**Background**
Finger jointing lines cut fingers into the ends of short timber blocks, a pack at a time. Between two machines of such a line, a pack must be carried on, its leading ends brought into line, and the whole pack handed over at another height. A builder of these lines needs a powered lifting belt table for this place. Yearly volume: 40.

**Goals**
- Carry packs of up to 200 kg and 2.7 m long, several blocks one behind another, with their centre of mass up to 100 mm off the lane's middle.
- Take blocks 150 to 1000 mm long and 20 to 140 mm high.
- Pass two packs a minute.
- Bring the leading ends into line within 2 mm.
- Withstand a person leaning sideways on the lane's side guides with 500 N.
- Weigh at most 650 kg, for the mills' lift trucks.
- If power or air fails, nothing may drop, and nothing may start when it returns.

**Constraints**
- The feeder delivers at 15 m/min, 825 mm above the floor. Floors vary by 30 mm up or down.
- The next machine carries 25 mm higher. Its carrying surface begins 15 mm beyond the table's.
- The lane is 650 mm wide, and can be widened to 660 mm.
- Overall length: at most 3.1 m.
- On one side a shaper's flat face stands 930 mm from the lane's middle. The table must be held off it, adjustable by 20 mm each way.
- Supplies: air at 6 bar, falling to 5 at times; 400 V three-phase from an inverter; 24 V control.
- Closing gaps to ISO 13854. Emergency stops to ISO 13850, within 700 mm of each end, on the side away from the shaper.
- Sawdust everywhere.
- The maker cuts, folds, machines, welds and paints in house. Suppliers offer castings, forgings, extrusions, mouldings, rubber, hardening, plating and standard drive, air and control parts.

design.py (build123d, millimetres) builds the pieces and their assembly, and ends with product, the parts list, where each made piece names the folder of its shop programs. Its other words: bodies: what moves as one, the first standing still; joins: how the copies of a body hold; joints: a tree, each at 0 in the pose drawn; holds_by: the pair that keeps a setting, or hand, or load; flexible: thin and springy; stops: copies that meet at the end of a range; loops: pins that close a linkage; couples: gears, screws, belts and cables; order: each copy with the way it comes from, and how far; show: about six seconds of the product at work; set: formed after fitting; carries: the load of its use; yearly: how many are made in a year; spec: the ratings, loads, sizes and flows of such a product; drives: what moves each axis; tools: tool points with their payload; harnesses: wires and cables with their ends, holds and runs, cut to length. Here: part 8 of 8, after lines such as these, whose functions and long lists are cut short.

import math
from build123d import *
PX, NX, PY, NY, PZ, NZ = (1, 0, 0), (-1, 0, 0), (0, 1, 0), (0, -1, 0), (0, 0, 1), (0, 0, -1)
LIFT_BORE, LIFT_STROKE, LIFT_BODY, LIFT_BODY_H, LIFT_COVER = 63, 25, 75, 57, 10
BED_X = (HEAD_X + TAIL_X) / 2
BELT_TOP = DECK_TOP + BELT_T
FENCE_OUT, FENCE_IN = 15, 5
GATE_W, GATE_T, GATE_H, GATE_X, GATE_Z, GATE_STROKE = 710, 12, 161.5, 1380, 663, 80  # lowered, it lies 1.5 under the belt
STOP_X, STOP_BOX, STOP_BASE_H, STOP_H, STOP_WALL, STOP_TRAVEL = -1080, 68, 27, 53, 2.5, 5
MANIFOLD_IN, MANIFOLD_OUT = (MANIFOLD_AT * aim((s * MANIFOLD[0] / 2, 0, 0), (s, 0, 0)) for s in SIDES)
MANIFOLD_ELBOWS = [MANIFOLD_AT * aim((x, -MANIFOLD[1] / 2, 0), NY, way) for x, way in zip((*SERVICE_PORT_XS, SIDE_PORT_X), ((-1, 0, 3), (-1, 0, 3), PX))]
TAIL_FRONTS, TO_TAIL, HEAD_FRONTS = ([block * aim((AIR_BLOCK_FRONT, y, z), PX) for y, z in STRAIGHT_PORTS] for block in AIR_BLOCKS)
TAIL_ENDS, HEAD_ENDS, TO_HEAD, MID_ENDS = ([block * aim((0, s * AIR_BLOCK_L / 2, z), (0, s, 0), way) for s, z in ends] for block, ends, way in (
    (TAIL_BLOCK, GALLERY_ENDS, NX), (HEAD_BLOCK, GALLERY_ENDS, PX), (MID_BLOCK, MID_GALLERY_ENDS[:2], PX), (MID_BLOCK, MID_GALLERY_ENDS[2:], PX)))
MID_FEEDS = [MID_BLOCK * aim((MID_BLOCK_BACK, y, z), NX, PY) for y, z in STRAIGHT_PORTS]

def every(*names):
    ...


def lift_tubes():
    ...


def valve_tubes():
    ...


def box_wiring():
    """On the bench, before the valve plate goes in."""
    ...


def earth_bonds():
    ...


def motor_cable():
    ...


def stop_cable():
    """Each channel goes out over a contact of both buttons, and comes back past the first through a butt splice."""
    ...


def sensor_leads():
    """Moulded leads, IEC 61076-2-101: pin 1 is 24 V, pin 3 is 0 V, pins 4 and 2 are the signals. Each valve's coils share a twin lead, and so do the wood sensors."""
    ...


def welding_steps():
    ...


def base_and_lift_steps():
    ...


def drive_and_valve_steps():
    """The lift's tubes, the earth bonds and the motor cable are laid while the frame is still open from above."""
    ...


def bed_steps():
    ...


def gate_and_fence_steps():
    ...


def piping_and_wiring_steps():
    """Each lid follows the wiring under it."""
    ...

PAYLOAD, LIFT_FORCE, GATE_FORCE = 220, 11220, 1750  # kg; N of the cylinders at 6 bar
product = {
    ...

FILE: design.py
    "stops": [
        *[{"joint": "lift", "at": at, "between": ["Lift cylinder rod-3", "Lift cylinder body-3"]} for at in (0, LIFT_STROKE)],
        *[{"joint": "gate", "at": at, "between": ["Gate cylinder rod-1", "Gate cylinder body-1"]} for at in (0, GATE_STROKE)],
        *[{"joint": "fence", "at": at, "between": ["Bracket foot-3", "Fence clamp bolt-3"]} for at in (-FENCE_OUT, FENCE_IN)],
        *[{"joint": joint, "at": at, "between": [f"Stop button-{k}", f"Stop lid-{k}"]} for k, joint in ((1, "emergency stop"), (2, "head emergency stop")) for at in (0, STOP_TRAVEL)],
    ],
    "couples": [
        {"follows": "drive roller", "drive": "motor", "between": ["Roller sprocket-1", "Motor sprocket-1"], "belt": "Chain-1"},
        {"follows": "tail roller", "drive": "drive roller", "between": ["Tail roller tube-1", "Drive roller lagging-1"], "belt": "Belt-1"},
        {"follows": "tracking roller", "drive": "drive roller", "between": ["Tracking roller-1", "Drive roller lagging-1"], "belt": "Belt-1", "crossed": True},  # on the belt's outer face
        {"follows": "snub roller", "drive": "drive roller", "between": ["Snub roller-1", "Drive roller lagging-1"], "belt": "Belt-1"},
    ],
    "drives": [
        # One cylinder is named for all six, which give these forces at 6 and 8 bar; the brakes of lift and gate are the check valves in both ports
        {"joint": "lift", "by": ["Lift cylinder body-3", "Lift cylinder rod-3"], "rated": LIFT_FORCE, "peak": 14960, "speed": 50, "brake": True},
        {"joint": "motor", "by": ["Gear case-1", "Motor shaft-1"], "rated": 121, "peak": 200, "speed": 336, "brake": False},
        {"joint": "gate", "by": ["Gate cylinder body-1", "Gate cylinder rod-1"], "rated": GATE_FORCE, "peak": 2330, "speed": 200, "brake": True},
    ],
    "tools": [{"on": "Belt-1", "at": [BED_X, 0, BELT_TOP], "payload_kg": PAYLOAD}],

    "carries": [{"on": every("Deck panel"), "newtons": round(PAYLOAD * 9.81)}],
    # Supplies, from the line's cabinet, which stands apart: 400 V three-phase with earth, 1.9 A, to the line connector; 24 V DC, 0.5 A, fused there at 2 A, to the sensor hub.
    # Shop air, 6 bar and at times only 5, enters at the manifold's tail end, and passes the service unit, the dump valve and the soft start valve.
    # Each valve's middle vents its tubes, and with them the pilots. The check valves then shut both rooms of every cylinder, also if the air fails or a tube comes off.
    # For service one hand button on each solenoid valve lowers bed and gate, far from what closes; the bleed buttons then let out the air that is shut in.
    # Motor: circuit breaker and a 0.75 kW inverter in the cabinet, forward only, whose overload trip is set to 1.9 A; 4 x 1.5 mm2, screened, from the line connector over the terminals and through the duct.
    # Its screen is gripped all round in the EMC glands of box and motor; the steel box carries it on to the line connector's shell.
    # Either wood sensor, 120 before the gate, has the inverter slow the belt to 3 m/min, so that a full load meets the gate with 1.3 kN at most. The belt stands while the gate sinks.
    # The upper one looks 30 over the belt: a pack that passes under it weighs 42 kg at most, and strikes with 1.1 kN at full speed. If it reports alone, the line stops.
    # Earth: from the line connector over the earth terminals to the motor, and to a screw of its own in the valve plate; 6 mm2 on to the base, and from there to the lift frame.
    # Every lug lies on bare metal, under a serrated washer. The motor's earth core is longer than its phases, and so parts last.
    # Stop buttons, in series: two channels of the line's safety relay, S11 to S12 and S21 to S22, which cuts the inverter's torque and the coils; 4 x 0.5 mm2 from the stop connector over the terminals.
    # Valve coils, 24 V, 3 W each: four outputs. In work each valve's last coil stays on. With the coils off, bed and gate stop where they are, and returning air moves neither.
    # Height sensors, reed switches, wood sensors, pressure switch: seven inputs. Each coil and sensor has a lead to the hub.
    # Whatever crosses the lift hangs in a free loop, held on the base and on the bed. Nothing is wired to the gate's plate or to the near fence.
    # A tube's length is given between the mouths of its fittings: it is cut 16 longer for each end, and a pilot tube 11.
    "harnesses": [*box_wiring(), earth_bonds(), motor_cable(), *lift_tubes(), stop_cable(), sensor_leads(), *valve_tubes()],
    "order": welding_steps() + base_and_lift_steps() + drive_and_valve_steps() + bed_steps() + gate_and_fence_steps() + piping_and_wiring_steps(),
    "show": [
        {"move": {"gate": GATE_STROKE}, "seconds": 0.6},
        {"move": {"motor": 500}, "seconds": 1.5, "steady": True},
        {"move": {"motor": 550}, "seconds": 0.8, "steady": True},  # the wood creeps up to the gate
        {"move": {"lift": LIFT_STROKE}, "seconds": 0.7},
        {"move": {"gate": 0}, "seconds": 0.6},
        {"move": {"motor": 1020}, "seconds": 1.4, "steady": True},
        {"move": {"lift": 0}, "seconds": 0.7},
    ],
    "spec": {
        "size": [3047, 1424, 1023],
        "grams": 590000,
        "volts": 400, "watts": 750,
        "flows": [{"of": "air", "bar": 6, "in": list(a.position), "out": list(b.position), "bore": 5}
                  for a, b in ((MANIFOLD_IN, MANIFOLD_ELBOWS[0]), (MANIFOLD_ELBOWS[1], MANIFOLD_OUT), (MID_FEEDS[0], TO_TAIL[0]), (TAIL_FRONTS[1], TAIL_ENDS[1]))],
        "work": [{"drive": "lift", "by": "fluid", "out": "lift", "travel": LIFT_STROKE, "newtons": 5950, "rated": LIFT_FORCE},  # bed, drive and wood
                 {"drive": "gate", "by": "fluid", "out": "gate", "travel": GATE_STROKE, "newtons": 1360, "rated": GATE_FORCE}],  # friction of the bushes and of the wood, sinking under the full push
        "loads": [{"on": "Gate plate-1", "newtons": 1300, "way": PX, "at": [GATE_X, 0, GATE_Z + GATE_STROKE + GATE_H - 30]},  # a full load arrives, at the height where it meets the raised gate
                  {"in": "Manifold-1", "bar": 10}],
        "mates": [["Drive shaft-1", "keyed shaft 30"], ["Gate shelf-1", "ISO mounting 63"], ["Large fitting-1", "push-in 8"],
                  *[[copy, mate, list(at.position), list(at.z_axis.direction)]
                    for copy, mate, at in (("Manifold-1", "G1/4 port", MANIFOLD_IN), ("End air block-1", "G1/8 port", TAIL_FRONTS[0]))]],
    },
}
